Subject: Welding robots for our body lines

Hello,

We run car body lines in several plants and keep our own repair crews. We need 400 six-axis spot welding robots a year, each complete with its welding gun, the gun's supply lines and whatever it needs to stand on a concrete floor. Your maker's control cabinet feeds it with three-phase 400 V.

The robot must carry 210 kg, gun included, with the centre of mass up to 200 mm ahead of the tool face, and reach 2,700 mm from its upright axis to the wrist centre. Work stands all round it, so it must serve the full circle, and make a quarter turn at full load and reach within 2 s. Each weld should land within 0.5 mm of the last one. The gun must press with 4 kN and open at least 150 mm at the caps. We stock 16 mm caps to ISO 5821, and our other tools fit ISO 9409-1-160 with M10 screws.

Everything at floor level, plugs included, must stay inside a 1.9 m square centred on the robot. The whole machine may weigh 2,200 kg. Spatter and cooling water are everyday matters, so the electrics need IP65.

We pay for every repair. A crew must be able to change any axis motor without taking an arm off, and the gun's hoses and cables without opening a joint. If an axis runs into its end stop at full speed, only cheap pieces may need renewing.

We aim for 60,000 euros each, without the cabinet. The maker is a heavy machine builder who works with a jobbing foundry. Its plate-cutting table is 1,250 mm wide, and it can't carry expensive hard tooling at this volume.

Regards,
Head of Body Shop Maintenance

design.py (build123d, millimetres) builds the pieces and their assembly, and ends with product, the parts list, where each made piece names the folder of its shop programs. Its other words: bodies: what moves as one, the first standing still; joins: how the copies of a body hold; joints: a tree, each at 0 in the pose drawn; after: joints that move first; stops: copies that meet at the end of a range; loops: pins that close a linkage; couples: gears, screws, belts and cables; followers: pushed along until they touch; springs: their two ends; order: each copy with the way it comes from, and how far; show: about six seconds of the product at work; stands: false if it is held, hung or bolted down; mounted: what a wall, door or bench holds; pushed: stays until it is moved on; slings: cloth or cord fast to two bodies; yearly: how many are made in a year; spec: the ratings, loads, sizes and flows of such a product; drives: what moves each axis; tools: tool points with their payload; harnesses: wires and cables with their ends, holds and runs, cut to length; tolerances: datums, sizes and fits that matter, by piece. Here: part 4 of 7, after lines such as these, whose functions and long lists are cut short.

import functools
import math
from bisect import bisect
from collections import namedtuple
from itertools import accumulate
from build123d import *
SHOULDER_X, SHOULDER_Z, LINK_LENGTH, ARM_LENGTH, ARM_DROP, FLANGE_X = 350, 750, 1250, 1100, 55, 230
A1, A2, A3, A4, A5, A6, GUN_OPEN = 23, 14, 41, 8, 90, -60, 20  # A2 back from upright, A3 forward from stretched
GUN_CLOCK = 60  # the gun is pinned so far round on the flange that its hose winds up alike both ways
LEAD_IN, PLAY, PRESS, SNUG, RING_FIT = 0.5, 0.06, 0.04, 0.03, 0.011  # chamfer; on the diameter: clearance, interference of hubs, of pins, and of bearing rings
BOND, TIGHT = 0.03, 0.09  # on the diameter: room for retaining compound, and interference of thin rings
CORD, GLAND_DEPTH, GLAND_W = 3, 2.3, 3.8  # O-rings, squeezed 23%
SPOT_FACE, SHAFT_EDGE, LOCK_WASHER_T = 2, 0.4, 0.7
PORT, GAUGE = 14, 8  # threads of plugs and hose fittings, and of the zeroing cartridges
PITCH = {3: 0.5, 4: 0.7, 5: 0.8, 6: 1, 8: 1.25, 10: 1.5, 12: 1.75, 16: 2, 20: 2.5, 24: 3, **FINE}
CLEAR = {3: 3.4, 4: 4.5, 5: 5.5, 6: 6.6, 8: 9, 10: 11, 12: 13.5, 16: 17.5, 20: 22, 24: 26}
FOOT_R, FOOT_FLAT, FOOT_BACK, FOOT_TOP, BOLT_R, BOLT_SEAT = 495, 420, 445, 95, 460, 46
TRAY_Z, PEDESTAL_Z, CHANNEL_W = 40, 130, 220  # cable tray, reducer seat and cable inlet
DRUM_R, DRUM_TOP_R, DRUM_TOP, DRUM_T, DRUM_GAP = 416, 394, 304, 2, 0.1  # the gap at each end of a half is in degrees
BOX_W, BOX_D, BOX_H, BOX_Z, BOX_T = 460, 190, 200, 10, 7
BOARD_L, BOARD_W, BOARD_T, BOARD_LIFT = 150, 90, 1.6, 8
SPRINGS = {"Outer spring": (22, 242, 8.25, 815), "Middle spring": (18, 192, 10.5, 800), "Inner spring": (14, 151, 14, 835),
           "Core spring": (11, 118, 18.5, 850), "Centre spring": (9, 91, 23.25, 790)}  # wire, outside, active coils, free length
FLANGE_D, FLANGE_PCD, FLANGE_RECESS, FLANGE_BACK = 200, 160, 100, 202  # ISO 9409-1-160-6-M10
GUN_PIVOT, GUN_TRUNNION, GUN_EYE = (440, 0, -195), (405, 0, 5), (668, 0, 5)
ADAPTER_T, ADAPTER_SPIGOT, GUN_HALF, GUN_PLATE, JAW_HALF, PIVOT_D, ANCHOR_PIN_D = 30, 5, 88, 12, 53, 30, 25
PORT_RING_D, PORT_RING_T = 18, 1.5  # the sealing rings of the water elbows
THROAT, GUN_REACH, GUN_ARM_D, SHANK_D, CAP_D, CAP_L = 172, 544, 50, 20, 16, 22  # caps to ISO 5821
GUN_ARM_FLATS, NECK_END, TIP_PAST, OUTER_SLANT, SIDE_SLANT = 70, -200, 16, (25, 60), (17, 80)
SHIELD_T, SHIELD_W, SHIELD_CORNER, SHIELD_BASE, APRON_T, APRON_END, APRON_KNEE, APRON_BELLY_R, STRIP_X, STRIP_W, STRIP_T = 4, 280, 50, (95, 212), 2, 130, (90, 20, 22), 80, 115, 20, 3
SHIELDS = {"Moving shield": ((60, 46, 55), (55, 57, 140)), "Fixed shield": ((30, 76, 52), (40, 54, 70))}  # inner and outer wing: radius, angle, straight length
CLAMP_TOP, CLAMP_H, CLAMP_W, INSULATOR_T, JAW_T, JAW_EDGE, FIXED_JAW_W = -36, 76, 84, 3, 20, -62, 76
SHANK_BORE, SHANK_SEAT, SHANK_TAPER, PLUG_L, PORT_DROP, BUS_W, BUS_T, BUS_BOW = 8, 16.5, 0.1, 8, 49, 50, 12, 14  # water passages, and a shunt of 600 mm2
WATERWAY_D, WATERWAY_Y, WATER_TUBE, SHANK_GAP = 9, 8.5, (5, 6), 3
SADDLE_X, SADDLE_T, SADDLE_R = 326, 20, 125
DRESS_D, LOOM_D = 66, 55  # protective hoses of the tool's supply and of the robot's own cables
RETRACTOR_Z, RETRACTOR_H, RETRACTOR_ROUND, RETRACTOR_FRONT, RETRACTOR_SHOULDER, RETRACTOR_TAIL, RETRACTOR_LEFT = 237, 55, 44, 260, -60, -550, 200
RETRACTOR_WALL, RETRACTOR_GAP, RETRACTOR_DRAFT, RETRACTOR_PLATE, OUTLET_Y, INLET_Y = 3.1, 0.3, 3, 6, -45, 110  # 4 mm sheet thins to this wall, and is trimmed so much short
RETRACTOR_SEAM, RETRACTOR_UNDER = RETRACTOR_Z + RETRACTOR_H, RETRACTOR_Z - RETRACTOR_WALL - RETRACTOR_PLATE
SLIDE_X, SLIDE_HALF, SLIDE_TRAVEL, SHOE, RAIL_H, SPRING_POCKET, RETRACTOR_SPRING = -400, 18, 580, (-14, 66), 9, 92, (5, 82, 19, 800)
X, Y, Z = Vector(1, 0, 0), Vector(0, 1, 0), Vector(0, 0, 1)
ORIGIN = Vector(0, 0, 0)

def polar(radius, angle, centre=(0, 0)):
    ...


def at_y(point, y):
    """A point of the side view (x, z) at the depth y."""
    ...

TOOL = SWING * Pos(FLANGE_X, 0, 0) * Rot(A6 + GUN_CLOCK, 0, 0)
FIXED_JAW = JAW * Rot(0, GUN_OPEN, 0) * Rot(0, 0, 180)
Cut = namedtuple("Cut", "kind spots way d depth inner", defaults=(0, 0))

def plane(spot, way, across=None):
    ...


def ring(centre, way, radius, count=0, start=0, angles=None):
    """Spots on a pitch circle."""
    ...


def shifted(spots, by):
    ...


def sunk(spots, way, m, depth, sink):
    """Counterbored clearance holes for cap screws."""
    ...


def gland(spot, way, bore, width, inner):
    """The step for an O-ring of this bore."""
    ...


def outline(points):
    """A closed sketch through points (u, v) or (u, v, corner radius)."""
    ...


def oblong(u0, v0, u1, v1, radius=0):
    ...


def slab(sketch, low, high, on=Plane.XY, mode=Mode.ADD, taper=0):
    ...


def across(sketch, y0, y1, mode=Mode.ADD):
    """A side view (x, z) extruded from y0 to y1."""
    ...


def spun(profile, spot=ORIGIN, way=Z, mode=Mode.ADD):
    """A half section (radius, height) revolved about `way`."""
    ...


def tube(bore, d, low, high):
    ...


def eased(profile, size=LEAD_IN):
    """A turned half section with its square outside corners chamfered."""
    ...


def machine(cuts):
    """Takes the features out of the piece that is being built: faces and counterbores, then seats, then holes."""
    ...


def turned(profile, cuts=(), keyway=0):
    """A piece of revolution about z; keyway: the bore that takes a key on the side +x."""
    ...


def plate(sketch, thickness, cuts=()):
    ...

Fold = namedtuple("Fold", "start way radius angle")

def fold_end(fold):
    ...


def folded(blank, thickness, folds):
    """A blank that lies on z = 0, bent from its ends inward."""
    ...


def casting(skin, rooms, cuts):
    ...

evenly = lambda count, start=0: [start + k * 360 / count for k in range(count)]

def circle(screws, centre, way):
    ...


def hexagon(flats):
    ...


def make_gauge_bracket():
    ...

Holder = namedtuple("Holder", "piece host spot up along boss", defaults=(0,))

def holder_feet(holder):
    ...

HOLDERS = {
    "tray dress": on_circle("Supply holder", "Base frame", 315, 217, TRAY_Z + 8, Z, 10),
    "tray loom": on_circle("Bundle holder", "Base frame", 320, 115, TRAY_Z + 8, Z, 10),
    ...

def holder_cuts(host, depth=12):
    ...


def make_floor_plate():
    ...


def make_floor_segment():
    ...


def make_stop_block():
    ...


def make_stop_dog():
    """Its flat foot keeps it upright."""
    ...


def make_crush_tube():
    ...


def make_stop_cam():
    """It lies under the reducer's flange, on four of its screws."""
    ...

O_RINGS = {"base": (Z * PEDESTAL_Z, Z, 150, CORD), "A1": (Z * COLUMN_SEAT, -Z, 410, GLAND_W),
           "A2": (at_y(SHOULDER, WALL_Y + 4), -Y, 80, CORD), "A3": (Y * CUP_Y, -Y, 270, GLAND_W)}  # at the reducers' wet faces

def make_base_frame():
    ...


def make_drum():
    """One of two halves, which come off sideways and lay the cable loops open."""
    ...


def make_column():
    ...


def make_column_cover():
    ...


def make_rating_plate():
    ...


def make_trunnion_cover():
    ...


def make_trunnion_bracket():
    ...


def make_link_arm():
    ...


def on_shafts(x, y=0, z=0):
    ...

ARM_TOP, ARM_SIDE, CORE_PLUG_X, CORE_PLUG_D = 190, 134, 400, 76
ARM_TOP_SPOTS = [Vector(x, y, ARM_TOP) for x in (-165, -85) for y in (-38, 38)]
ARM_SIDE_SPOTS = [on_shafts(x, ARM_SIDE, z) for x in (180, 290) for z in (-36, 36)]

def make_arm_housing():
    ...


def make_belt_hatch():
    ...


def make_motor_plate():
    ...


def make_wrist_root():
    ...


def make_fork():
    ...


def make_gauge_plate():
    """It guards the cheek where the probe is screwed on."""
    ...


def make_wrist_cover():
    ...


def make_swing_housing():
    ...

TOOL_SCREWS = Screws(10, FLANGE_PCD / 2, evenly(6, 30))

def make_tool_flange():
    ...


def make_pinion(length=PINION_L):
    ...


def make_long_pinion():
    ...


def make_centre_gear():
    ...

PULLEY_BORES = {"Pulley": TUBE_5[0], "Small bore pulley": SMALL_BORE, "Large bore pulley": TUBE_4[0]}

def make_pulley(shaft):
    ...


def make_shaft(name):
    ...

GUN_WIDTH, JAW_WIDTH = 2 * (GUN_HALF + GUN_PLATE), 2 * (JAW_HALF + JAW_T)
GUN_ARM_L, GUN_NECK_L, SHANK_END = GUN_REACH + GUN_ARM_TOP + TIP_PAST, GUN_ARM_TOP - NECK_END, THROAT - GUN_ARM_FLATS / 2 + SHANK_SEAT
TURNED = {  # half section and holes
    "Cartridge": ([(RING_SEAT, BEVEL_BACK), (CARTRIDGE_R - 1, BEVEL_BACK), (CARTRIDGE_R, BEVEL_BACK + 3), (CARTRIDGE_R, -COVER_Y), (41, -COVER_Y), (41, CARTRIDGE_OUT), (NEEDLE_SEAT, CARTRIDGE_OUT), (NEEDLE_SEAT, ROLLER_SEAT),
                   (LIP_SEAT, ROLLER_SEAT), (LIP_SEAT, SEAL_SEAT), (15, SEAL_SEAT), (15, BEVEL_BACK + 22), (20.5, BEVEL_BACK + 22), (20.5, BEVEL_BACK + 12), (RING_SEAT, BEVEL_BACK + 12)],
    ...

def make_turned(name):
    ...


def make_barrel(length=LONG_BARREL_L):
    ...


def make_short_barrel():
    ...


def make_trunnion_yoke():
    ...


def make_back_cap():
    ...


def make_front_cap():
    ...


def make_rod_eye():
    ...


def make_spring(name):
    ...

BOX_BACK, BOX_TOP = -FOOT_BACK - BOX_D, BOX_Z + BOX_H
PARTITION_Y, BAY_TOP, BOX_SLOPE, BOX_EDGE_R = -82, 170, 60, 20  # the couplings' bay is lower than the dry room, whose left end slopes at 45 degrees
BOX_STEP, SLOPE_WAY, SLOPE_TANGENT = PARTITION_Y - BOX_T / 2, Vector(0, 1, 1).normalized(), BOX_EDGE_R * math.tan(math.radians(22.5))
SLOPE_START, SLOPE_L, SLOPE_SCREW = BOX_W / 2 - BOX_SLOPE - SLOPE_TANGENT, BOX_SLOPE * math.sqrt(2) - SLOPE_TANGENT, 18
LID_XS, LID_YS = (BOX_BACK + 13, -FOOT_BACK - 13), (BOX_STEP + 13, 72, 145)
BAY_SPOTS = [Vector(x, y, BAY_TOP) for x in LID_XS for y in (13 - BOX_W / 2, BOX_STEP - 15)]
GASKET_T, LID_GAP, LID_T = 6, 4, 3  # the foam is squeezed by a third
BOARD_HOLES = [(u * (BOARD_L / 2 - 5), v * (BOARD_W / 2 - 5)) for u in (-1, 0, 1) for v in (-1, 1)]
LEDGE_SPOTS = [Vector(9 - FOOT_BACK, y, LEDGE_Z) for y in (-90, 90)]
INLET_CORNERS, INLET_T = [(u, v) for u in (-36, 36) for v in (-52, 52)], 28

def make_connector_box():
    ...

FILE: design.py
def make_channel_cover():
    """It keeps spatter off the cables between box and drum"""
    with BuildSketch() as shape:
        add(oblong(0.5 - FOOT_BACK, -CHANNEL_W / 2 - 10, -380, CHANNEL_W / 2 + 10, 3))
        Circle(DRUM_R, mode=Mode.SUBTRACT)
    return plate(shape.sketch, 2, [Cut("drill", [Vector(s.X, s.Y, 2) for s in LEDGE_SPOTS], Z, CLEAR[5], 2)])


def lid_fold(lift, thickness):
    """Lid and gasket lie along the box's y, and bend down over its slope."""
    return Fold(SLOPE_START, 1, BOX_EDGE_R + lift + thickness / 2, -45)


def lid_plan(fold, less=0):
    return oblong(BOX_STEP + less, FOOT_BACK + less, fold_end(fold) + SLOPE_L - 1.4 * less, -BOX_BACK - less, 13 - less)


def lid_holes(fold):
    return [(u, -x) for x in LID_XS for u in (*LID_YS, fold_end(fold) + SLOPE_L - SLOPE_SCREW)]


LID_FOLD, GASKET_FOLD = lid_fold(LID_GAP, LID_T), lid_fold(0, GASKET_T)


def lid_blank():
    return plate(lid_plan(LID_FOLD), LID_T, [Cut("drill", [Vector(spot) for spot in lid_holes(LID_FOLD)], -Z, CLEAR[6], LID_T)])


def make_box_lid():
    return folded(lid_blank(), LID_T, [LID_FOLD])


def gasket_blank():
    with BuildSketch() as shape:
        add(lid_plan(GASKET_FOLD))
        add(lid_plan(GASKET_FOLD, BOX_T), mode=Mode.SUBTRACT)
        with Locations(lid_holes(GASKET_FOLD)):
            Circle(11.5)
            Circle(5.25, mode=Mode.SUBTRACT)
    return plate(shape.sketch, GASKET_T)


def make_lid_gasket():
    return folded(gasket_blank(), GASKET_T, [GASKET_FOLD])


def make_bay_lid():
    return plate(oblong(BOX_BACK, -BOX_W / 2, -FOOT_BACK, BOX_STEP - 2, 13), LID_T, [Cut("drill", [Vector(s.X, s.Y, LID_T) for s in BAY_SPOTS], Z, CLEAR[6], LID_T)])


def make_resolver_board():
    return plate(oblong(-BOARD_L / 2, -BOARD_W / 2, BOARD_L / 2, BOARD_W / 2), BOARD_T, [Cut("drill", [Vector(u, v, BOARD_T) for u, v in BOARD_HOLES], Z, 3.2, BOARD_T)])


def make_board_pillar():
    with BuildPart() as pillar:
        slab(hexagon(5.5), 0, BOARD_LIFT)
        spun(tube(0, 3, -5, 0))
        spun(tube(0, 3, 2, BOARD_LIFT), mode=Mode.SUBTRACT)
    return pillar.part


def cable_gland(start, d, length):
    """With its ribbed bend relief."""
    slab(hexagon(d), start, start + 10)
    slab(hexagon(d - 2), start + 16, start + 30)
    ribs = [(d / 2 - 5 - k - 3 * deep, start + 30 + (length - 30) * (k + share) / 5) for k in range(5) for deep, share in ((1, 0), (1, 0.3), (0, 0.3), (0, 1))]
    spun([(0, start), (d / 2 - 4, start), (d / 2 - 4, start + 30), *ribs, (0, start + length)])


def make_inlet(hole, gland_d):
    """A bulkhead housing, with the hood of its floor cable latched on."""
    with BuildPart() as inlet:
        spun(tube(0, hole - 1, -BOX_T - 12, 0))
        slab(oblong(-42, -58, 42, 58, 6), 0, INLET_T)
        machine([Cut("drill", [Vector(u, v, INLET_T) for u, v in INLET_CORNERS], Z, CLEAR[4], INLET_T)])
        slab(oblong(-31, -50, 31, 50, 8), INLET_T, 56)
        slab(oblong(-29, -48, 29, 48, 10), 56, 112, taper=4)
        cable_gland(112, gland_d, 84)
        for side in (-1, 1):  # locking levers
            slab(oblong(-26, side * 53 - 4, 26, side * 53 + 4, 2), INLET_T, 74)
            for x in (-33, 33):
                across(oblong(x - 2, 38, x + 2, 62), side * 18, side * 44)
    return inlet.part


def make_slim_inlet():
    with BuildPart() as inlet:
        spun(tube(0, 25, -BOX_T - 12, 0))
        slab(hexagon(30), 0, 6)
        slab(oblong(-17, -17, 17, 17, 4), 6, 44)
        slab(oblong(-16, -16, 16, 16, 4), 44, 108)
        slab(oblong(-19, -8, 19, 8, 2), 26, 58)
        cable_gland(108, 30, 60)
    return inlet.part


def make_water_inlet():
    with BuildPart() as inlet:
        spun(tube(0, 25, -BOX_T - 12, 0))
        slab(hexagon(30), 0, 6)
        spun(eased(tube(12, 23, 6, 34)))
    return inlet.part


# ================================================================ gun
def flat(spots, height):
    """Spots of the side view on a plate that lies flat."""
    return [Vector(s[0], s[-1], height) for s in spots]


ADAPTER_SPOTS = [(ADAPTER_T / 2, z) for z in (-112, -72, 20, 66)]
TRANSFORMER_SPOTS = [(x, z) for x in (66, 204) for z in (-52, 42)]
ANCHOR_IN_JAW = (140, 45)
ANCHOR_AT = tuple((TOOL.inverse() * FIXED_JAW * Pos(at_y(ANCHOR_IN_JAW, 0))).position)
ADAPTER_DOWELS = [(ADAPTER_T / 2, z) for z in (-92, -18)]
MAST_AT, MAST_D, MAST_FOOT_H, MAST_PIN_D = Vector(ADAPTER_T / 2, HOLDERS["gun"].spot.Y, 100), 20, 56, 6
MAST_FOOT_SCREWS, ADAPTER_PIN = [Y * -21, Y * 21], polar(FLANGE_PCD / 2, -GUN_CLOCK)
ADAPTER_CUTS = [*sunk(circle(TOOL_SCREWS, Z * ADAPTER_T, Z), Z, 10, ADAPTER_T, 11), Cut("ream", [Vector(*ADAPTER_PIN, 0)], -Z, 10 - PRESS / 2, 12),
                Cut("tap", [Vector(MAST_AT.Y + s.Y, MAST_AT.Z, MAST_AT.X) for s in MAST_FOOT_SCREWS], Y, 8, 21),
                *[Cut(kind, [Vector(way.X * GUN_HALF, z, x) for x, z in spots], way, d, depth) for way in (X, -X) for kind, spots, d, depth in (("tap", ADAPTER_SPOTS, 8, 16), ("ream", ADAPTER_DOWELS, 10 - PRESS / 2, 14))]]


def make_gun_adapter():
    with BuildPart() as adapter:
        slab(oblong(-GUN_HALF, -132, GUN_HALF, MAST_AT.Z), 0, ADAPTER_T)
        spun(tube(0, FLANGE_RECESS - PLAY, -ADAPTER_SPIGOT, 0))
        machine(ADAPTER_CUTS)
    return adapter.part


GUN_CHEEK_CUTS = [Cut("drill", flat(ADAPTER_SPOTS + TRANSFORMER_SPOTS + [(238, -47), (241, -78), (202, 2)], GUN_PLATE), Z, CLEAR[8], GUN_PLATE), Cut("seat", flat([GUN_PIVOT], GUN_PLATE), Z, PIVOT_D, GUN_PLATE),
                  Cut("ream", flat([ANCHOR_AT], GUN_PLATE), Z, ANCHOR_PIN_D, GUN_PLATE), Cut("ream", flat([GUN_TRUNNION], GUN_PLATE), Z, 18, GUN_PLATE), Cut("ream", flat(ADAPTER_DOWELS, GUN_PLATE), Z, 10, GUN_PLATE)]


def make_gun_cheek():
    with BuildSketch() as shape:
        add(outline([(0, 100, 6), (95, 100, 60), (335, 78, 40), (450, 22, 60), (519, -30, 30), (504, -122, 60), (466, -236, 22), (408, -228, 22), (356, -132, 40), (0, -134, 6)]))
        for window in ((85, -58, 181, 34, 10), (273, -82, 374, -16, 10), (222, 0, 270, 26, 12)):
            add(oblong(*window), mode=Mode.SUBTRACT)
    return plate(shape.sketch, GUN_PLATE, GUN_CHEEK_CUTS)


# Four screws at 22 kN each keep the whole face of a clamp pressed under the caps' 2 kN m, and two insulating dowels take the shear
CLAMP_SPOTS, CLAMP_DOWELS, CLAMP_BACK, CLAMP_END = [(THROAT + x, y) for x in (-50, 57) for y in (-22, 22)], [(THROAT - 26, y) for y in (-28, 28)], THROAT - 66, THROAT + 72
BLOCK_SPOTS, BLOCK_DOWELS, BLOCK_H = [(x, z) for x in (165, 255) for z in (-16, 16)], [(x, 0) for x in (150, 240)], 66
SPARE_HOLES = [(x, z) for x in range(105, 256, 30) for z in (-48, -16, 16) if (x, z) not in BLOCK_SPOTS]
EYE_IN_JAW = tuple(Vector(GUN_EYE) - Vector(GUN_PIVOT))
FIXED_JAW_CUTS = [Cut("seat", [Z * FIXED_JAW_W], Z, PIVOT_D, FIXED_JAW_W), Cut("ream", flat([ANCHOR_IN_JAW], FIXED_JAW_W), Z, ANCHOR_PIN_D, FIXED_JAW_W),
                  Cut("tap", [Vector(x, CLAMP_TOP, FIXED_JAW_W / 2 + y) for x, y in CLAMP_SPOTS], -Y, 10, 26), Cut("ream", [Vector(x, CLAMP_TOP, FIXED_JAW_W / 2 + y) for x, y in CLAMP_DOWELS], -Y, 10 - SNUG, 11)]
JAW_PLATE_CUTS = [Cut("seat", [Z * JAW_T], Z, 34, JAW_T), Cut("ream", flat([EYE_IN_JAW], JAW_T), Z, 16, JAW_T), Cut("ream", flat(BLOCK_DOWELS, JAW_T), Z, 12, JAW_T),
                  Cut("drill", flat(BLOCK_SPOTS + SPARE_HOLES, JAW_T), Z, CLEAR[8], JAW_T)]
JAW_BLOCK_CUTS = [Cut("tap", [Vector(x, y, 0) for x, y in CLAMP_SPOTS], -Z, 10, 26), Cut("ream", flat(CLAMP_DOWELS, 0), -Z, 10 - SNUG, 11),
                  *[Cut(kind, [Vector(x, way.Y * JAW_HALF, z - CLAMP_TOP) for x, z in spots], way, d, depth) for way in (Y, -Y) for kind, spots, d, depth in (("tap", BLOCK_SPOTS, 8, 18), ("ream", BLOCK_DOWELS, 12 - SNUG, 22))]]


def make_fixed_jaw():
    return plate(outline([(-36, CLAMP_TOP, 30), (CLAMP_END, CLAMP_TOP, 3), (CLAMP_END, -4, 16), (156, 74, 22), (100, 60, 30), (50, 36, 30), (-36, 36, 30)]), FIXED_JAW_W, FIXED_JAW_CUTS)


def make_jaw_plate():
    return plate(outline([(-36, -40, 34), (45, JAW_EDGE, 20), (294, JAW_EDGE, 10), (280, 128, 40), (268, 250, 60), (205, 318, 14), (190, 140, 40), (92, 71, 60), (-36, 36, 34)]), JAW_T, JAW_PLATE_CUTS)


def make_jaw_block():
    return plate(oblong(CLAMP_BACK, -JAW_HALF, 275, JAW_HALF), BLOCK_H, JAW_BLOCK_CUTS)


CLAMP_PLAN, CLAMP_SLIT, CLAMP_SINK, CLAMP_FLOOR = (CLAMP_BACK, -CLAMP_W / 2, CLAMP_END, CLAMP_W / 2, 4), 2, 26, CLAMP_TOP - INSULATOR_T - CLAMP_H
PINCH_SPOTS, PINCH_SINK, TERMINAL = [Vector(THROAT + 33, CLAMP_W / 2, z) for z in (14, 40)], 20, Vector(THROAT - 32, -CLAMP_W / 2, CLAMP_H - PORT_DROP)
ARM_CLAMP_CUTS = [Cut("seat", [Vector(THROAT, 0, 0)], -Z, GUN_ARM_D, CLAMP_H), Cut("drill", flat(CLAMP_SPOTS, 0), -Z, 13.5, CLAMP_H), Cut("sink", flat(CLAMP_SPOTS, 0), -Z, 26, CLAMP_SINK), Cut("ream", flat(CLAMP_DOWELS, CLAMP_H), Z, 10 + SNUG, 12),
                  *sunk(PINCH_SPOTS, Y, 10, CLAMP_W / 2 - 1, PINCH_SINK), Cut("tap", shifted(PINCH_SPOTS, Y * -CLAMP_W), -Y, 10, CLAMP_W / 2), Cut("tap", [TERMINAL], -Y, 12, 19),
                  *[Cut("drill", [Vector(THROAT, way.Y * CLAMP_W / 2, TERMINAL.Z)], way, PORT_RING_D + 2, 21) for way in (Y, -Y)]]


def make_arm_clamp():
    with BuildPart() as clamp:
        slab(oblong(*CLAMP_PLAN), 0, CLAMP_H)
        slab(oblong(THROAT, -CLAMP_SLIT / 2, CLAMP_END + 10, CLAMP_SLIT / 2), 0, CLAMP_H, mode=Mode.SUBTRACT)
        machine(ARM_CLAMP_CUTS)
    return clamp.part


SHOULDER_SCREWS = ring(ORIGIN, Z, 31.5, angles=(67.5, 112.5, 247.5, 292.5))
SHIELD_SPOTS, STRIP_SPOTS = shifted(SHOULDER_SCREWS, X * THROAT), [Vector(STRIP_X, y, 0) for y in (-110, 0, 110)]


def shield_folds(name):
    return [Fold(start, way, radius, angle) for start, way, (radius, angle, _) in zip(SHIELD_BASE, (-1, 1), SHIELDS[name])]


def shield_blank(name):
    inner, outer = (fold_end(fold) + fold.way * wing[2] for fold, wing in zip(shield_folds(name), SHIELDS[name]))
    holes = [Cut("drill", spots, -Z, d, SHIELD_T) for spots, d in ((SHIELD_SPOTS + STRIP_SPOTS, CLEAR[5]), ([X * THROAT], GUN_ARM_D + 1))]
    return plate(oblong(inner, -SHIELD_W / 2, outer, SHIELD_W / 2, SHIELD_CORNER), SHIELD_T, holes)


def make_shield(name):
    return folded(shield_blank(name), SHIELD_T, shield_folds(name))


def apron_folds():
    """Its belly hangs midway between the open jaws."""
    start, radius, angle = APRON_KNEE
    knee, across_gap = Fold(start, -1, radius, -angle), Vector(polar(1, -GUN_OPEN / 2))
    centre = Vector(start, NECK_END - APRON_T / 2 - radius) + Vector(polar(radius + APRON_BELLY_R, 90 + angle))
    leg = centre.dot(across_gap) / Vector(polar(1, angle)).dot(across_gap)
    belly = Fold(fold_end(knee) - leg, -1, APRON_BELLY_R, 2 * angle + GUN_OPEN)
    return [knee._replace(start=fold_end(belly) - leg), belly, knee]


def apron_blank():
    middle = Plane.YZ.offset((apron_folds()[1].start + fold_end(apron_folds()[1])) / 2)
    with BuildPart() as blank:
        add(plate(oblong(middle.origin.X - 10, -SHIELD_W / 2, APRON_END, SHIELD_W / 2, 6), APRON_T, [Cut("drill", STRIP_SPOTS, -Z, CLEAR[5], APRON_T)]))
        mirror(about=middle)
    return blank.part


def make_apron():
    return folded(apron_blank(), APRON_T, apron_folds())


STRIP_CUTS = [Cut("drill", shifted(STRIP_SPOTS, Z * STRIP_T), Z, CLEAR[5], STRIP_T)]


def make_apron_strip():
    return plate(oblong(STRIP_X - STRIP_W / 2, 4 - SHIELD_W / 2, STRIP_X + STRIP_W / 2, SHIELD_W / 2 - 4, 4), STRIP_T, STRIP_CUTS)


def make_insulator():
    return plate(oblong(*CLAMP_PLAN), INSULATOR_T, [Cut("drill", flat(CLAMP_SPOTS + CLAMP_DOWELS, INSULATOR_T), Z, CLEAR[10], INSULATOR_T)])


ELBOW_L, ELBOW_OUT, ELBOW_STEM = 67, 20, 9
PORT_FACES = [Cut("sink", [way * (GUN_ARM_D / 2) - Z * PORT_DROP], way, PORT_RING_D + 1, SPOT_FACE) for way in (Y, -Y)]  # each elbow's collar draws a sealing ring onto one
WATERWAYS = [Y * (side * WATERWAY_Y) for side in (-1, 1)]
SHANK_SPOT, SOCKET_DEPTH = Vector(GUN_ARM_FLATS / 2, 0, TIP_PAST - GUN_ARM_L), SHANK_SEAT + SHANK_GAP
SOCKET_FLOOR, CROSS_SPOT = SHANK_SPOT - X * SOCKET_DEPTH, Vector(0, 22.5, SHANK_SPOT.Z)
GUN_ARM_CUTS = [Cut("ream", [SOCKET_FLOOR], X, WATER_TUBE[1] - TIGHT, SOCKET_FLOOR.X + 3), Cut("blind", [SOCKET_FLOOR - Y * 6.4], X, 5, SOCKET_FLOOR.X + 1),
                Cut("drill", [CROSS_SPOT], Y, WATERWAY_D - 1, CROSS_SPOT.Y - WATERWAY_Y), Cut("blind", [CROSS_SPOT], Y, 5.5, CROSS_SPOT.Y), Cut("tap", shifted(SHOULDER_SCREWS, Z * -GUN_NECK_L), Z, 5, 10),
                *[Cut(kind, shifted(face.spots, face.way * -SPOT_FACE), face.way, d, depth) for face in PORT_FACES for kind, d, depth in (("blind", 11, 16), ("tap", PORT, 9.5))]]


def socket_radius(depth):
    return (SHANK_D - PRESS - depth * SHANK_TAPER) / 2


GUN_ARM_R = GUN_ARM_FLATS / 2 / math.cos(math.radians(22.5))
GUN_NECK = [(GUN_ARM_R, -GUN_NECK_L), (GUN_ARM_D / 2, -GUN_NECK_L), (GUN_ARM_D / 2, -LEAD_IN), (GUN_ARM_D / 2 - LEAD_IN, 0), (0, 0)]
TIP_SLANTS = [(-X, *OUTER_SLANT), (Y, *SIDE_SLANT), (-Y, *SIDE_SLANT)]


def slant_line(way, inward, length):
    return way * (GUN_ARM_FLATS / 2) + Z * (length - GUN_ARM_L), way * (GUN_ARM_FLATS / 2 - inward) - Z * GUN_ARM_L


def arm_bar():
    return plate(outline([polar(GUN_ARM_R, a) for a in evenly(8, 22.5)]), GUN_ARM_L, [Cut("drill", WATERWAYS, -Z, WATERWAY_D, GUN_ARM_L)])


def make_electrode_arm():
    with BuildPart() as arm:
        add(Pos(0, 0, -GUN_ARM_L) * arm_bar())
        spun([(GUN_ARM_FLATS, -GUN_NECK_L), *GUN_NECK[1:-1], (GUN_ARM_FLATS, 0)], mode=Mode.SUBTRACT)
        for way, *sizes in TIP_SLANTS:
            start, tip = slant_line(way, *sizes)
            split(bisect_by=Plane(tip, z_dir=(start - tip).cross(way.cross(Z))), keep=Keep.BOTTOM)
        spun([(0, 0), (socket_radius(0), 0), (socket_radius(SOCKET_DEPTH), -SOCKET_DEPTH), (0, -SOCKET_DEPTH)], SHANK_SPOT, X, Mode.SUBTRACT)
        machine(PORT_FACES + GUN_ARM_CUTS)
    return arm.part


WATER_TUBE_ENDS = CAP_L - 6, SHANK_END + SHANK_GAP + 7


def make_water_tube():
    return turned(tube(*WATER_TUBE, *WATER_TUBE_ENDS))


def make_taper_plug():
    with BuildPart() as plug:
        spun(eased(tube(0, PORT, -PLUG_L, 0)))
        slab(hexagon(7), -4, 0, mode=Mode.SUBTRACT)
    return plug.part


def make_sealing_ring():
    with BuildPart() as washer:
        spun(tube(PORT + 0.2, PORT_RING_D, 0, PORT_RING_T))
    return washer.part


def make_elbow_fitting():
    with BuildPart() as elbow:
        spun(eased(tube(0, PORT, -ELBOW_STEM, ELBOW_L + 8)))
        spun(tube(0, PORT_RING_D, PORT_RING_T - SPOT_FACE, 4))
        slab(hexagon(17), ELBOW_L - 34, ELBOW_L - 26)
        spun(tube(0, 13, 0, ELBOW_OUT), Z * ELBOW_L, X)
        spun(tube(0, 7, -ELBOW_STEM, ELBOW_L + 4), mode=Mode.SUBTRACT)
        spun(tube(0, 6, 0, ELBOW_OUT), Z * ELBOW_L, X, Mode.SUBTRACT)
    return elbow.part


SECONDARY = {"plus": Vector(80, -CLAMP_W / 2, -168), "minus": Vector(112, CLAMP_W / 2, -168)}
PRIMARY_SPOT, JACKET_SPOTS, ARM_WATER_SPOTS = Vector(270, -25, 74), [Vector(x, 30, 74) for x in (255, 295, 175, 215)], [Vector(x, 52, -84) for x in (228, 262)]
THERMOSTAT_SPOT = Vector(215, 0, 74)
TRANSFORMER_CUTS = [cut for pole, way in (("plus", -Y), ("minus", Y)) for cut in (Cut("tap", [at_y(s, way.Y * GUN_HALF) for s in TRANSFORMER_SPOTS], way, 8, 16), Cut("tap", [SECONDARY[pole]], way, 12, 19))]
BUS_RUN = (TOOL.inverse() * FIXED_JAW * Pos(TERMINAL + Z * CLAMP_FLOOR)).position - SECONDARY["minus"]
BUS_L, BUS_END, LUG_T, LUG_L, LUG_D = round(BUS_RUN.length, 2), 20, 12, 75, 40
BUS_CUTS = [Cut("drill", [Vector(0, BUS_T / 2, z) for z in (0, BUS_L)], Y, CLEAR[12], BUS_T), Cut("drill", [Vector(0, BUS_T / 2, BUS_L + TERMINAL.X - THROAT)], Y, PORT_RING_D + 3, BUS_T)]


def make_transformer():
    with BuildPart() as transformer:
        slab(oblong(-62, -72, 62, 58, 8), 48, 318, Plane.YZ)
        for spot in TRANSFORMER_SPOTS:
            spun(tube(0, 22, -GUN_HALF, GUN_HALF), at_y(spot, 0), Y)
        for spot in SECONDARY.values():
            across(oblong(spot.X - 22, spot.Z - 24, spot.X + 22, -60), spot.Y, spot.Y / 3)
        for spot, d in zip([PRIMARY_SPOT, *JACKET_SPOTS, THERMOSTAT_SPOT], (44, 18, 18, 18, 18, 14)):
            spun(tube(0, d, -18, 0), spot)
        for spot in ARM_WATER_SPOTS:
            spun(tube(0, 14, 0, 18), spot)
        machine(TRANSFORMER_CUTS)
    return transformer.part


def make_shunt():
    """Copper foils, pressed solid at the ends; the bow between them gives as the fixed jaw springs on its pins."""
    start, stop = 24, BUS_L - 50
    side = lambda y: [(y, -BUS_END), (y, start, 18 - y), (y + BUS_BOW + 2, (start + stop) / 2, 36 + y), (y, stop, 18 - y), (y, BUS_L + BUS_END)]
    with BuildPart() as shunt:
        slab(outline(side(BUS_T / 2) + side(-BUS_T / 2)[::-1]), -BUS_W / 2, BUS_W / 2, Plane.YZ)
        machine(BUS_CUTS)
    return shunt.part


def make_jumper_lug():
    with BuildPart() as lug:
        slab(oblong(-17, -18, 40, 18, 4), 0, LUG_T)
        spun(eased(tube(0, LUG_D, 26, LUG_L), 3), Z * (LUG_D / 2 + 1), X)
        machine([Cut("drill", [Z * LUG_T], Z, CLEAR[12], LUG_T)])
    return lug.part


GUN_DRIVE_L, GUN_ROD_D, GUN_STROKE = GUN_EYE[0] - GUN_TRUNNION[0], 28, 80  # 67 shut the gun; the rest takes up the arms' spring and the caps' wear
GUN_DRIVE_SOCKETS = [Vector(-20, y, 162) for y in (-20, 20)]


def make_gun_drive():
    """Servo cylinder on trunnions, its motor folded back over it."""
    with BuildPart() as drive:
        spun(eased(tube(0, 62, -30, 200), 3), ORIGIN, X)
        spun(eased([(0, -GUN_WIDTH / 2), (8 - PLAY / 2, -GUN_WIDTH / 2), (8 - PLAY / 2, 0.3 - GUN_HALF), (16, 0.3 - GUN_HALF), (16, GUN_HALF - 0.3), (8 - PLAY / 2, GUN_HALF - 0.3),
                    (8 - PLAY / 2, GUN_WIDTH / 2), (0, GUN_WIDTH / 2)]), ORIGIN, Y)
        slab(oblong(-48, -36, 48, 152, 14), 182, 206, Plane.YZ)
        slab(oblong(-46, 56, 46, 148, 10), 56, 182, Plane.YZ)
        spun(eased([(0, -80), (26, -80), (26, -40), (40, -40), (40, 56), (0, 56)], 3), Z * 102, X)
        for spot in GUN_DRIVE_SOCKETS:
            spun(tube(0, 26, -40, 0), spot)
        spun([(0, 88), (20, 88), (20, 110 + GUN_STROKE), (GUN_ROD_D / 2 + PLAY / 2, 110 + GUN_STROKE), (GUN_ROD_D / 2 + PLAY / 2, 206), (0, 206)], ORIGIN, X, Mode.SUBTRACT)
    return drive.part


def make_gun_rod():
    with BuildPart() as rod:
        spun([(0, 89), (20 - PLAY / 2, 89), (20 - PLAY / 2, 110), (GUN_ROD_D / 2, 110), (GUN_ROD_D / 2, GUN_DRIVE_L - 9), (0, GUN_DRIVE_L - 9)], ORIGIN, X)
        spun(eased(tube(16, 36, 0.2 - JAW_HALF, JAW_HALF - 0.2)), X * GUN_DRIVE_L, Y)
    return rod.part


# ================================================================ dress pack
MAST_HEAD_Z = HOLDERS["gun"].spot.Z - 26
MAST_HEAD_CUTS = [Cut("ream", [Z * 26], Z, MAST_D - SNUG, 26), Cut("tap", holder_feet(Holder("Dress holder", "", Z * 26, Z, X)), Z, 6, 12), Cut("drill", [Vector(18, 0, 12)], X, MAST_PIN_D, 36)]
MAST_FOOT_CUTS = [Cut("ream", [Z * MAST_FOOT_H], Z, MAST_D - SNUG, MAST_FOOT_H), Cut("drill", shifted(MAST_FOOT_SCREWS, Z * MAST_FOOT_H), Z, CLEAR[8], MAST_FOOT_H),
                  Cut("drill", [Vector(ADAPTER_T / 2, 0, MAST_FOOT_H / 4)], X, MAST_PIN_D, ADAPTER_T)]
MAST_PINS = [(Z * (MAST_FOOT_H / 4), X), (Z * (MAST_HEAD_Z + 12 - MAST_AT.Z), HOLDERS["gun"].along)]

TURNED["Hose mast"] = (tube(0, MAST_D, 0, MAST_HEAD_Z + 24 - MAST_AT.Z), [Cut("drill", [spot + way * (MAST_D / 2)], way, MAST_PIN_D, MAST_D) for spot, way in MAST_PINS])


def make_mast_foot():
    return plate(oblong(-ADAPTER_T / 2, -29.5, ADAPTER_T / 2, 29.5, 6), MAST_FOOT_H, MAST_FOOT_CUTS)


def make_mast_head():
    return plate(oblong(-18, -56, 18, 56, 8), 26, MAST_HEAD_CUTS)


STRAP_EAR = SADDLE_R + 22
STRAP_SPOTS = [on_shafts(SADDLE_X + SADDLE_T / 2, side * STRAP_EAR, -17) for side in (-1, 1)]
MAST_SPOTS = [Vector(SADDLE_X + SADDLE_T / 2, OUTLET_Y + side * 52, RETRACTOR_UNDER) for side in (-1, 1)]
SADDLE_CUTS = [Cut("tap", shifted(STRAP_SPOTS, Z * 18), -Z, 8, 16), Cut("tap", MAST_SPOTS, Z, 8, 18), *holder_cuts("Arm saddle")]
STRAP_CUTS = [Cut("drill", STRAP_SPOTS, -Z, CLEAR[8], 16)]


def make_arm_saddle():
    ear, split = STRAP_EAR + 10, 1 - ARM_DROP
    with BuildPart() as saddle:
        slab(outline([(ear, split), (ear, split + 24, 4), (136, split + 24, 10), (110, 30, 80), (20, 92, 30), (20, RETRACTOR_UNDER, 4), (-140, RETRACTOR_UNDER, 10), (-140, 272, 6), (-170, 272, 6),
                      (-228, 170, 14), (-188, 112, 20), (-188, 30, 10), (-ear, split + 24, 10), (-ear, split)]), SADDLE_X, SADDLE_X + SADDLE_T, Plane.YZ)
        slab(oblong(-130, 100, -5, 196, 14), SADDLE_X, SADDLE_X + SADDLE_T, Plane.YZ, Mode.SUBTRACT)
        spun(tube(0, 2 * SADDLE_R, SADDLE_X, SADDLE_X + SADDLE_T), on_shafts(0), X, Mode.SUBTRACT)
        machine(SADDLE_CUTS)
    return saddle.part


def make_arm_strap():
    with BuildPart() as strap:
        with BuildSketch() as shape:
            Circle(SADDLE_R + 9)
            add(oblong(-STRAP_EAR - 10, -17, STRAP_EAR + 10, 0))
            fillet([v for v in shape.vertices() if abs(v.Y + 17) < 0.01 and abs(v.X) < STRAP_EAR], 5.5)
            Circle(SADDLE_R, mode=Mode.SUBTRACT)
            add(oblong(-200, -1, 200, 200), mode=Mode.SUBTRACT)
        slab(shape.sketch, SADDLE_X, SADDLE_X + SADDLE_T, plane(on_shafts(0), X))
        machine(STRAP_CUTS)
    return strap.part


RETRACTOR_RIGHT, RETRACTOR_NECK, RETRACTOR_LEAN = OUTLET_Y - RETRACTOR_H, OUTLET_Y + RETRACTOR_H, math.tan(math.radians(RETRACTOR_DRAFT))
RETRACTOR_BANDS = ((160, 3, 2), (26, 14, 3), (-285, 3, 2))  # across the shells: x, half width, height
TOWERS, TOWER_R, TOWER_H = [Vector(x, y, 0) for x, y in ((-92, 186), (-157, RETRACTOR_LEFT), (-340, RETRACTOR_RIGHT), (210, RETRACTOR_RIGHT))], 19, 45  # for the screws that join the halves


def retractor_plan(more):
    """The hose's U with the long outlet neck, grown by `more`; the neck runs on past the shell's end."""
    right, neck, left, shoulder, tail, front = RETRACTOR_RIGHT - more, RETRACTOR_NECK + more, RETRACTOR_LEFT + more, RETRACTOR_SHOULDER + more, RETRACTOR_TAIL - more, RETRACTOR_FRONT + 60
    return outline([(front, right), (front, neck), (shoulder, neck, 56 - more), (shoulder, left, 52 + more), (tail, left, 146 + more), (tail, right, 146 + more)])


def retractor_section(x, more, skirt):
    right, left, lean = RETRACTOR_RIGHT - more, (RETRACTOR_NECK if x > RETRACTOR_SHOULDER else RETRACTOR_LEFT) + more, (RETRACTOR_H + more) * RETRACTOR_LEAN
    return Plane.YZ.offset(x) * outline([(right - skirt * RETRACTOR_LEAN, -skirt), (left + skirt * RETRACTOR_LEAN, -skirt), *[(y, RETRACTOR_H + more, RETRACTOR_ROUND + more) for y in (left - lean, right + lean)]])


@functools.cache
def retractor_form(flat, more=0, skirt=0):
    """The inside of a half shell, which is the forming tool; its outside with more = the wall.
    flat: the bands run out at the floor, which lies on the plate; skirt: how far the tool goes on past the seam."""
    with BuildPart() as form:
        slab(retractor_plan(more + skirt * RETRACTOR_LEAN), -skirt, RETRACTOR_H + more, taper=RETRACTOR_DRAFT)
        fillet(form.edges().group_by(Axis.Z)[-1].filter_by(lambda e: e.center().X < RETRACTOR_FRONT), RETRACTOR_ROUND + more)
        for x, half, height in RETRACTOR_BANDS:
            foot = half + 4 * height
            loft([retractor_section(x + along, more + up, skirt) for along, up in ((-foot, -0.5), (-half, height), (half, height), (foot, -0.5))], ruled=True)
        if flat:
            split(bisect_by=Plane.XY.offset(RETRACTOR_H + more), keep=Keep.BOTTOM)
        for spot in TOWERS:
            spun([(0, -skirt), (TOWER_R + more + 3 * skirt / TOWER_H, -skirt), (TOWER_R + more - 3, TOWER_H + more, 4 + more), (0, TOWER_H + more)], spot)
    return form.part


def half_shell(flat):
    with BuildPart() as shell:
        add(retractor_form(flat, RETRACTOR_WALL))
        add(retractor_form(flat), mode=Mode.SUBTRACT)
        split(bisect_by=Plane.YZ.offset(RETRACTOR_FRONT - RETRACTOR_GAP), keep=Keep.BOTTOM)
        split(bisect_by=Plane.XY.offset(RETRACTOR_GAP))
    return shell.part


def tower_spots(way):
    return shifted(TOWERS, way * (TOWER_H + RETRACTOR_WALL))


COLLAR_SPOTS = shifted(MAST_SPOTS, Z * (RETRACTOR_PLATE + 10))
RAIL_SPOTS, INLET_FEET = [Vector(SLIDE_X + 80 + 110 * k, OUTLET_Y, RETRACTOR_Z) for k in range(6)], holder_feet(HOLDERS["inlet"])
POST_SPOTS = [Vector(s.X, s.Y, RETRACTOR_UNDER + RETRACTOR_PLATE) for s in ARM_TOP_SPOTS]
RETRACTOR_COVER_CUTS = [Cut("drill", tower_spots(Z), Z, CLEAR[6], RETRACTOR_WALL)]
RETRACTOR_TRAY_CUTS = [*[Cut("drill", shifted(spots, Z * -(RETRACTOR_SEAM + RETRACTOR_WALL)), -Z, CLEAR[m], RETRACTOR_WALL) for spots, m in ((RAIL_SPOTS, 5), (INLET_FEET, 6))],
                       Cut("drill", tower_spots(-Z), -Z, CLEAR[6], RETRACTOR_WALL), Cut("sink", [Vector(RETRACTOR_SHOULDER - 11, INLET_Y, 0)], Z, 70, RETRACTOR_H + RETRACTOR_WALL)]
RETRACTOR_PLATE_CUTS = [*[Cut("tap", shifted(spots, Z * -RETRACTOR_WALL), Z, m, RETRACTOR_PLATE) for spots, m in ((RAIL_SPOTS, 5), (INLET_FEET, 6))],
                        Cut("cone", POST_SPOTS, Z, CLEAR[8], RETRACTOR_PLATE), Cut("drill", shifted(MAST_SPOTS, Z * RETRACTOR_PLATE), Z, CLEAR[8], RETRACTOR_PLATE)]


def make_retractor_cover():
    return casting(half_shell(False), None, RETRACTOR_COVER_CUTS)


def make_retractor_tray():
    return casting(half_shell(True).mirror(Plane.XY), None, RETRACTOR_TRAY_CUTS)


def make_retractor_plate():
    """A spine under the tray, widened for the posts, the hose's clamp and the collar."""
    front, right, left = SADDLE_X + SADDLE_T + 2, OUTLET_Y - 28, OUTLET_Y + 28
    with BuildPart() as sheet:
        slab(outline([(front, OUTLET_Y - 64, 4), (front, OUTLET_Y + 64, 4), (300, OUTLET_Y + 64, 20), (250, left, 20), (-50, left, 20), (-68, 56, 20), (-110, 80, 20), (-110, INLET_Y + 46, 10), (-150, INLET_Y + 46, 10),
                      (-215, left, 20), (-420, left, 14), (-420, right, 14), (250, right, 20), (300, OUTLET_Y - 64, 20)]), RETRACTOR_UNDER, RETRACTOR_UNDER + RETRACTOR_PLATE)
        machine(RETRACTOR_PLATE_CUTS)
    return sheet.part


TOWER_SPACER_CUTS = [Cut("tap", [way * TOWER_H], way, 6, 12) for way in (Z, -Z)]


def make_tower_spacer():
    with BuildPart() as spacer:
        slab(hexagon(10), -TOWER_H, TOWER_H)
        machine(TOWER_SPACER_CUTS)
    return spacer.part


OUTLET_AT = Vector(RETRACTOR_FRONT, OUTLET_Y, RETRACTOR_SEAM)
SLIDE_AT, RETRACTOR_FITTED = Vector(SLIDE_X, OUTLET_Y, OUTLET_AT.Z), OUTLET_AT.X + SPRING_POCKET - SLIDE_X - SLIDE_HALF


def rail_section(play=0):
    half = [(6 + play, 0), (6 + play, 4 - play), (12 + play, 4 - play), (12 + play, RAIL_H + play)]
    return outline([(OUTLET_Y + side * y, RETRACTOR_Z + z) for side in (1, -1) for y, z in half[::side]])


def make_slide_rail():
    first, final = SLIDE_X + SHOE[0], SLIDE_X + SLIDE_TRAVEL + SHOE[1]
    with BuildPart() as rail:
        slab(rail_section(), first - 8, final + 8, Plane.YZ)
        for x in (first - 8, final):
            slab(oblong(x, OUTLET_Y - 18, x + 8, OUTLET_Y + 18), RETRACTOR_Z + 2, RETRACTOR_Z + RAIL_H)
        machine(sunk(shifted(RAIL_SPOTS, Z * RAIL_H), Z, 5, RAIL_H, 5))
    return rail.part


def make_hose_slide():
    start, stop = (SLIDE_X + x for x in SHOE)
    with BuildPart() as slide:
        slab(oblong(start, OUTLET_Y - 18, stop, OUTLET_Y + 18), RETRACTOR_Z + 2, RETRACTOR_Z + RAIL_H + 3)
        spun(eased(tube(DRESS_D - 0.1, RETRACTOR_SPRING[1] + 3, -SLIDE_HALF, SLIDE_HALF), 1), SLIDE_AT, X)
        slab(oblong(start, OUTLET_Y - 18, SLIDE_X + SLIDE_HALF - 2, OUTLET_Y + 18), RETRACTOR_Z + 2, RETRACTOR_Z + 20)
        slab(rail_section(0.05), start, stop, Plane.YZ, Mode.SUBTRACT)
    return slide.part


def make_retractor_spring():
    wire, d, *_ = RETRACTOR_SPRING
    with BuildPart() as spring:
        spun(tube(d - 2 * wire, d, 0, RETRACTOR_FITTED))
    return spring.part


def make_outlet_collar():
    """The trumpet that the hose slides through, with the spring's seat in its back."""
    foot = RETRACTOR_UNDER + RETRACTOR_PLATE
    with BuildPart() as collar:
        spun([(0, 0), (66, 0, 4), (66, 90), (73, 90, 3), (73, 108, 2), (68, 108), (68, 114), (73, 114, 2), (73, 140, 9), (0, 140)], OUTLET_AT, X)
        slab(oblong(OUTLET_AT.X - 1, OUTLET_Y - 80, OUTLET_AT.X + 90, OUTLET_Y + 80), RETRACTOR_UNDER - 20, foot, mode=Mode.SUBTRACT)
        slab(oblong(SADDLE_X - 6, OUTLET_Y - 64, SADDLE_X + SADDLE_T + 2, OUTLET_Y + 64, 4), foot, foot + 30)
        for side in (-1, 1):  # the towers of the screws that hold its halves together
            spot = OUTLET_AT + Vector(36, side * 72, 0)
            spun(eased(tube(0, 38, -TOWER_H, TOWER_H), 3), spot)
            machine([Cut("sink", [spot + Z * TOWER_H], Z, 14, 8)])
        spun([(0, 0), (43, 0), (43, SPRING_POCKET), (36, SPRING_POCKET), (36, 106, 30), (60, 140), (0, 140)], OUTLET_AT, X, Mode.SUBTRACT)
        machine(sunk(shifted(COLLAR_SPOTS, Z * 100), Z, 8, 110, 100))
    return collar.part


MEDIA_T = 6
MEDIA_Y = ARM_SIDE + MEDIA_T
JUNCTION_BOX, MANIFOLD, VALVE_BOX = (165, 4, 265, 126, 250), (323, -214, 379, -142, 244), (196, -135, 272, -22, 222)  # x and z from and to, and y of the outer face
fixings = lambda block: [Vector(x, MEDIA_Y, (block[1] + block[3]) / 2) for x in (block[0] + 14, block[0] + 44)]
top_socket, rear_socket = lambda x, y: (Vector(x, y, JUNCTION_BOX[3] + 16), Z), lambda y, z=107: (Vector(JUNCTION_BOX[0] - 16, y, z), -X)
JUNCTION_SOCKETS = {"in": [top_socket(239, 163), top_socket(192, 222), top_socket(246, 202), (Vector(JUNCTION_BOX[2] + 16, 222, 60), X)],
                    "out": [top_socket(191, 163), rear_socket(175), rear_socket(215), rear_socket(155, 60)]}
MONITOR_SOCKETS = {"Junction box-1": rear_socket(200, 30), "Flow monitor-1": (Vector(VALVE_BOX[0] - 16, 200, -118), -X)}
# The monitor's valve block is flanged onto the manifold. It has a shut-off valve in the flow, a sensor and a check valve in the return,
# and parts each line in two, for the transformer and for the arms
WATER_Y, VALVE_BLOCK, VALVE_BACK = 216, (283, -250, MANIFOLD[0], -112, MANIFOLD[4]), 188
MANIFOLD_IN, VALVE_PORTS = [Vector(x, WATER_Y, MANIFOLD[3]) for x in (338, 364)], [Vector(MANIFOLD[0], WATER_Y, z) for z in (-165, -198)]  # flow and return
VALVE_OUT, VALVE_RISERS = [Vector(VALVE_BLOCK[0], WATER_Y + aside, z) for aside in (-13, 13) for z in (-204, -236)], (296, 314)
VALVE_SCREWS = [Vector(MANIFOLD[0], WATER_Y + aside, -182) for aside in (-20, 20)]
VALVE_CUTS = [Cut("tap", VALVE_OUT, -X, PORT, 11), Cut("tap", VALVE_SCREWS, X, 6, 16)]
O_RINGS.update({f"valve {k}": (spot, -X, 9, CORD) for k, spot in enumerate(VALVE_PORTS)})
MANIFOLD_CUTS = [Cut("tap", fixings(MANIFOLD), -Y, 6, 14), *[cut for top, port in zip(MANIFOLD_IN, VALVE_PORTS) for cut in (Cut("blind", [top], Z, 10, top.Z - port.Z + 5), Cut("blind", [port], -X, 8, top.X - port.X))],
                 Cut("tap", MANIFOLD_IN, Z, PORT, 12), *[gland(*O_RINGS[f"valve {k}"], 0) for k in range(len(VALVE_PORTS))], Cut("drill", VALVE_SCREWS, -X, 7, MANIFOLD[2] - MANIFOLD[0])]
PLATE_EARTH, JUNCTION_EARTH = Vector(302, MEDIA_Y, 95), Vector(JUNCTION_BOX[2] - 1, 185, 95)
MEDIA_PLATE_CUTS = [Cut("tap", [PLATE_EARTH], Y, 6, MEDIA_T), Cut("drill", ARM_SIDE_SPOTS, -Y, CLEAR[8], MEDIA_T), Cut("drill", [s for block in (JUNCTION_BOX, MANIFOLD, VALVE_BOX) for s in fixings(block)], Y, CLEAR[6], MEDIA_T)]


def make_media_plate():
    with BuildPart() as sheet:
        across(outline([(160, -150, 8), (250, -214, 8), (MANIFOLD[2], -214, 4), (MANIFOLD[2], -142, 4), (320, -142, 8), (320, 135, 8), (160, 135, 8)]), ARM_SIDE, MEDIA_Y)
        machine(MEDIA_PLATE_CUTS)
    return sheet.part


def make_manifold():
    with BuildPart() as block:
        across(oblong(*MANIFOLD[:4]), MEDIA_Y, MANIFOLD[4])
        machine(MANIFOLD_CUTS)
    return block.part


def enclosure_cuts(block):
    return [Cut("tap", fixings(block), -Y, 6, 14), Cut("tap", [JUNCTION_EARTH] * (block is JUNCTION_BOX), X, 6, 10)]


def make_enclosure(block):
    with BuildPart() as box:
        across(oblong(block[0] + 1, block[1] + 1, block[2] - 1, block[3] - 1, 5), MEDIA_Y, block[4] - 14)
        across(oblong(*block[:4], 6), block[4] - 14, block[4])
        for sockets in JUNCTION_SOCKETS.values() if block is JUNCTION_BOX else ():
            for (spot, way), d in zip(sockets, (42, 24, 24, 14)):
                spun(tube(0, d, -20, 0), spot, way)
        spun(tube(0, 14, -20, 0), *MONITOR_SOCKETS["Junction box-1" if block is JUNCTION_BOX else "Flow monitor-1"])
        machine(enclosure_cuts(block))
    return box.part


def make_valve_block():
    """Drawn open."""
    x0, z0, x1, z1, face = VALVE_BLOCK
    middle = (x0 + x1) / 2
    with BuildPart() as block:
        across(oblong(x0, z0, x1, -150, 3), VALVE_BACK, face)
        for y in (WATER_Y - 15, WATER_Y + 15):  # the solenoid and the sensor
            slab(hexagon(24), 0, 12, plane(Vector(middle, y, -150), Z))
            spun(eased(tube(0, 22, -150, z1), 2), Vector(middle, y, 0))
        spun(tube(0, 16, VALVE_BOX[2] - 1, middle), Vector(0, WATER_Y - 17, z1 - 10), X)
        for z in (-170, -225):  # a hand valve in each line
            slab(hexagon(22), 0, 8, plane(Vector(middle, face, z), Y))
            spun(tube(0, 10, 0, 20), Vector(middle, face, z), Y)
            across(oblong(middle - 34, z - 6, middle + 10, z + 6, 5), face + 16, face + 22)
        for port, out, x in zip(VALVE_PORTS, VALVE_OUT, VALVE_RISERS):
            spun(tube(0, 8, x - 4 - port.X, 0), port, X, Mode.SUBTRACT)
            spun(tube(0, 7.5, out.Z, port.Z), Vector(x, WATER_Y, 0), Z, Mode.SUBTRACT)
            spun(tube(0, 8.5, -13, 13), Vector(x, WATER_Y, out.Z), Y, Mode.SUBTRACT)
        machine([*VALVE_CUTS, *[Cut("drill", VALVE_OUT[k::2], -X, 9, x + 5 - x0) for k, x in enumerate(VALVE_RISERS)]])
    return block.part


def make_hose_fitting():
    with BuildPart() as fitting:
        slab(hexagon(21), 0, 9)
        spun([(0, -10), (PORT / 2, -10), (PORT / 2, 0), (8, 0), (8, 22), (0, 22)])
        spun(tube(0, 8, -10, 22), mode=Mode.SUBTRACT)
    return fitting.part


# ================================================================ list of pieces
ORANGE, BLACK, GREY, PALE, STEEL = "#e8641b paint", "#1c1c1e paint", "#8d9290 plastic", "#b9b8ae paint", "steel"
IRON, CAST_ALLOY, ALLOY, MILD, TOUGH, CASE = "ductile iron", "aluminium A356", "aluminium 6061-T6", "mild steel S235", "alloy steel 42CrMo4", "case-hardening steel 16MnCr5"
PIECES, MAKERS, PLACES, BODIES, JOINS = {}, {}, {}, {"base": []}, []


def made(name, material, finish, maker=None, *args, **more):
    folder = name.lower().replace(" ", "_")
    maker = maker or (make_turned if name in TURNED else make_shaft)
    PIECES[name] = {"folder": folder, "material": material, "finish": finish, **more}
    MAKERS[name] = functools.partial(maker, *([name] if maker in (make_turned, make_shaft, make_spring) else args))


def bought(name, sold_as, maker, *args, **more):
    PIECES[name], MAKERS[name] = {"bought": sold_as, **more}, functools.partial(maker, *args)
    return name


def threads(cuts):
    return [{"male": False, "d": c.d, "pitch": PITCH[c.d], "from": list(Vector(s)), "to": list(Vector(s) - c.way * c.depth)} for c in cuts if c.kind == "tap" for s in c.spots]


def stud(m, low, high):
    return [{"male": True, "d": m, "pitch": PITCH[m], "from": [0, 0, high], "to": [0, 0, low]}]


made("Floor plate", MILD, "#c9c6b8 paint", make_floor_plate)
made("Floor segment", MILD, "#c9c6b8 paint", make_floor_segment)
for name, maker in (("Stop block", make_stop_block), ("Stop dog", make_stop_dog), ("Stop cam", make_stop_cam)):
    made(name, TOUGH, "blackened steel", maker)
made("Channel cover", MILD, BLACK, make_channel_cover)
made("Rating plate", "aluminium 5052-H32", "aluminium", make_rating_plate)
made("Base frame", IRON, ORANGE, make_base_frame)
made("Drum", "steel DC01", BLACK, make_drum)
made("Connector box", CAST_ALLOY, BLACK, make_connector_box)
made("Box lid", MILD, "#3a3c40 paint", make_box_lid)
made("Bay lid", MILD, "#3a3c40 paint", make_bay_lid)
made("Lid gasket", "foam", "black rubber", make_lid_gasket)
made("Resolver board", "FR4", "green plastic", make_resolver_board)
made("Column", IRON, ORANGE, make_column)
made("Column cover", MILD, BLACK, make_column_cover)
made("Trunnion bracket", IRON, ORANGE, make_trunnion_bracket)
made("Trunnion cover", MILD, BLACK, make_trunnion_cover)
made("Gauge plate", MILD, BLACK, make_gauge_plate)
made("Centre gear", TOUGH, STEEL, make_centre_gear)
made("Centre tube", MILD, STEEL)
made("Pinion", CASE, STEEL, make_pinion)
made("Long pinion", CASE, STEEL, make_long_pinion)
made("Link arm", IRON, ORANGE, make_link_arm)
made("Barrel", "aluminium 6063-T6", BLACK, make_barrel)
made("Short barrel", "aluminium 6063-T6", BLACK, make_short_barrel)
made("Trunnion yoke", IRON, BLACK, make_trunnion_yoke)
made("Back cap", ALLOY, BLACK, make_back_cap)
made("Front cap", "aluminium 7075-T6", BLACK, make_front_cap)
made("Piston", "aluminium 7075-T6", "aluminium")
made("Piston rod", "hardened shaft steel", STEEL)
made("Stop sleeve", "acetal (POM)", "white plastic")
made("Crush tube", MILD, "blackened steel", make_crush_tube)
made("Crush can", MILD, "blackened steel")
made("Rod eye", TOUGH, "blackened steel", make_rod_eye)
for name in SPRINGS:
    made(name, TOUGH, STEEL, make_spring)
made("Arm housing", CAST_ALLOY, ORANGE, make_arm_housing)
made("Motor plate", ALLOY, ORANGE, make_motor_plate)
made("Wrist root", CAST_ALLOY, ORANGE, make_wrist_root)
made("Fork", CAST_ALLOY, ORANGE, make_fork)
made("Wrist cover", CAST_ALLOY, ORANGE, make_wrist_cover)
made("Cheek cap", ALLOY, ORANGE)
made("Swing housing", IRON, ORANGE, make_swing_housing)
made("Tool flange", TOUGH, "blackened steel", make_tool_flange)
made("Cartridge", TOUGH, STEEL)
made("Belt hatch", MILD, ORANGE, make_belt_hatch)
for name, bore in PULLEY_BORES.items():
    made(name, ALLOY, "aluminium", make_pulley, bore)
made("Zero notch", "stainless steel 303", "stainless steel")
made("Gauge bracket", MILD, "zinc steel", make_gauge_bracket)
made("Gun adapter", ALLOY, "aluminium", make_gun_adapter)
made("Gun cheek", "aluminium 7075-T6", PALE, make_gun_cheek)
made("Fixed jaw", "aluminium 7075-T6", PALE, make_fixed_jaw)
made("Jaw plate", "aluminium 7075-T6", PALE, make_jaw_plate)
made("Jaw block", ALLOY, "aluminium", make_jaw_block)
made("Arm clamp", "copper", "copper", make_arm_clamp)
made("Insulator", "phenolic laminate", "brown plastic", make_insulator)
for name in SHIELDS:
    made(name, "PC", "#bdb596 plastic", make_shield, name)
made("Apron", "leather", "#5f5738 leather", make_apron)
made("Apron strip", "aluminium 5052-H32", "aluminium", make_apron_strip)
made("Electrode arm", "copper", "copper", make_electrode_arm)  # age-hardened CuCr1Zr, as its neck sees 140 MPa
made("Electrode shank", "copper", "copper")
made("Water tube", "brass C260", "brass", make_water_tube)
made("Mast foot", "steel C45", PALE, make_mast_foot)
made("Mast head", ALLOY, "aluminium", make_mast_head)
made("Arm saddle", ALLOY, BLACK, make_arm_saddle)
made("Arm strap", ALLOY, BLACK, make_arm_strap)
made("Retractor tray", "ABS", GREY, make_retractor_tray)
made("Retractor plate", "aluminium 5052-H32", BLACK, make_retractor_plate)
made("Retractor cover", "ABS", GREY, make_retractor_cover)
made("Retractor spring", "spring steel", STEEL, make_retractor_spring)
made("Media plate", MILD, BLACK, make_media_plate)
made("Manifold", ALLOY, "aluminium", make_manifold)
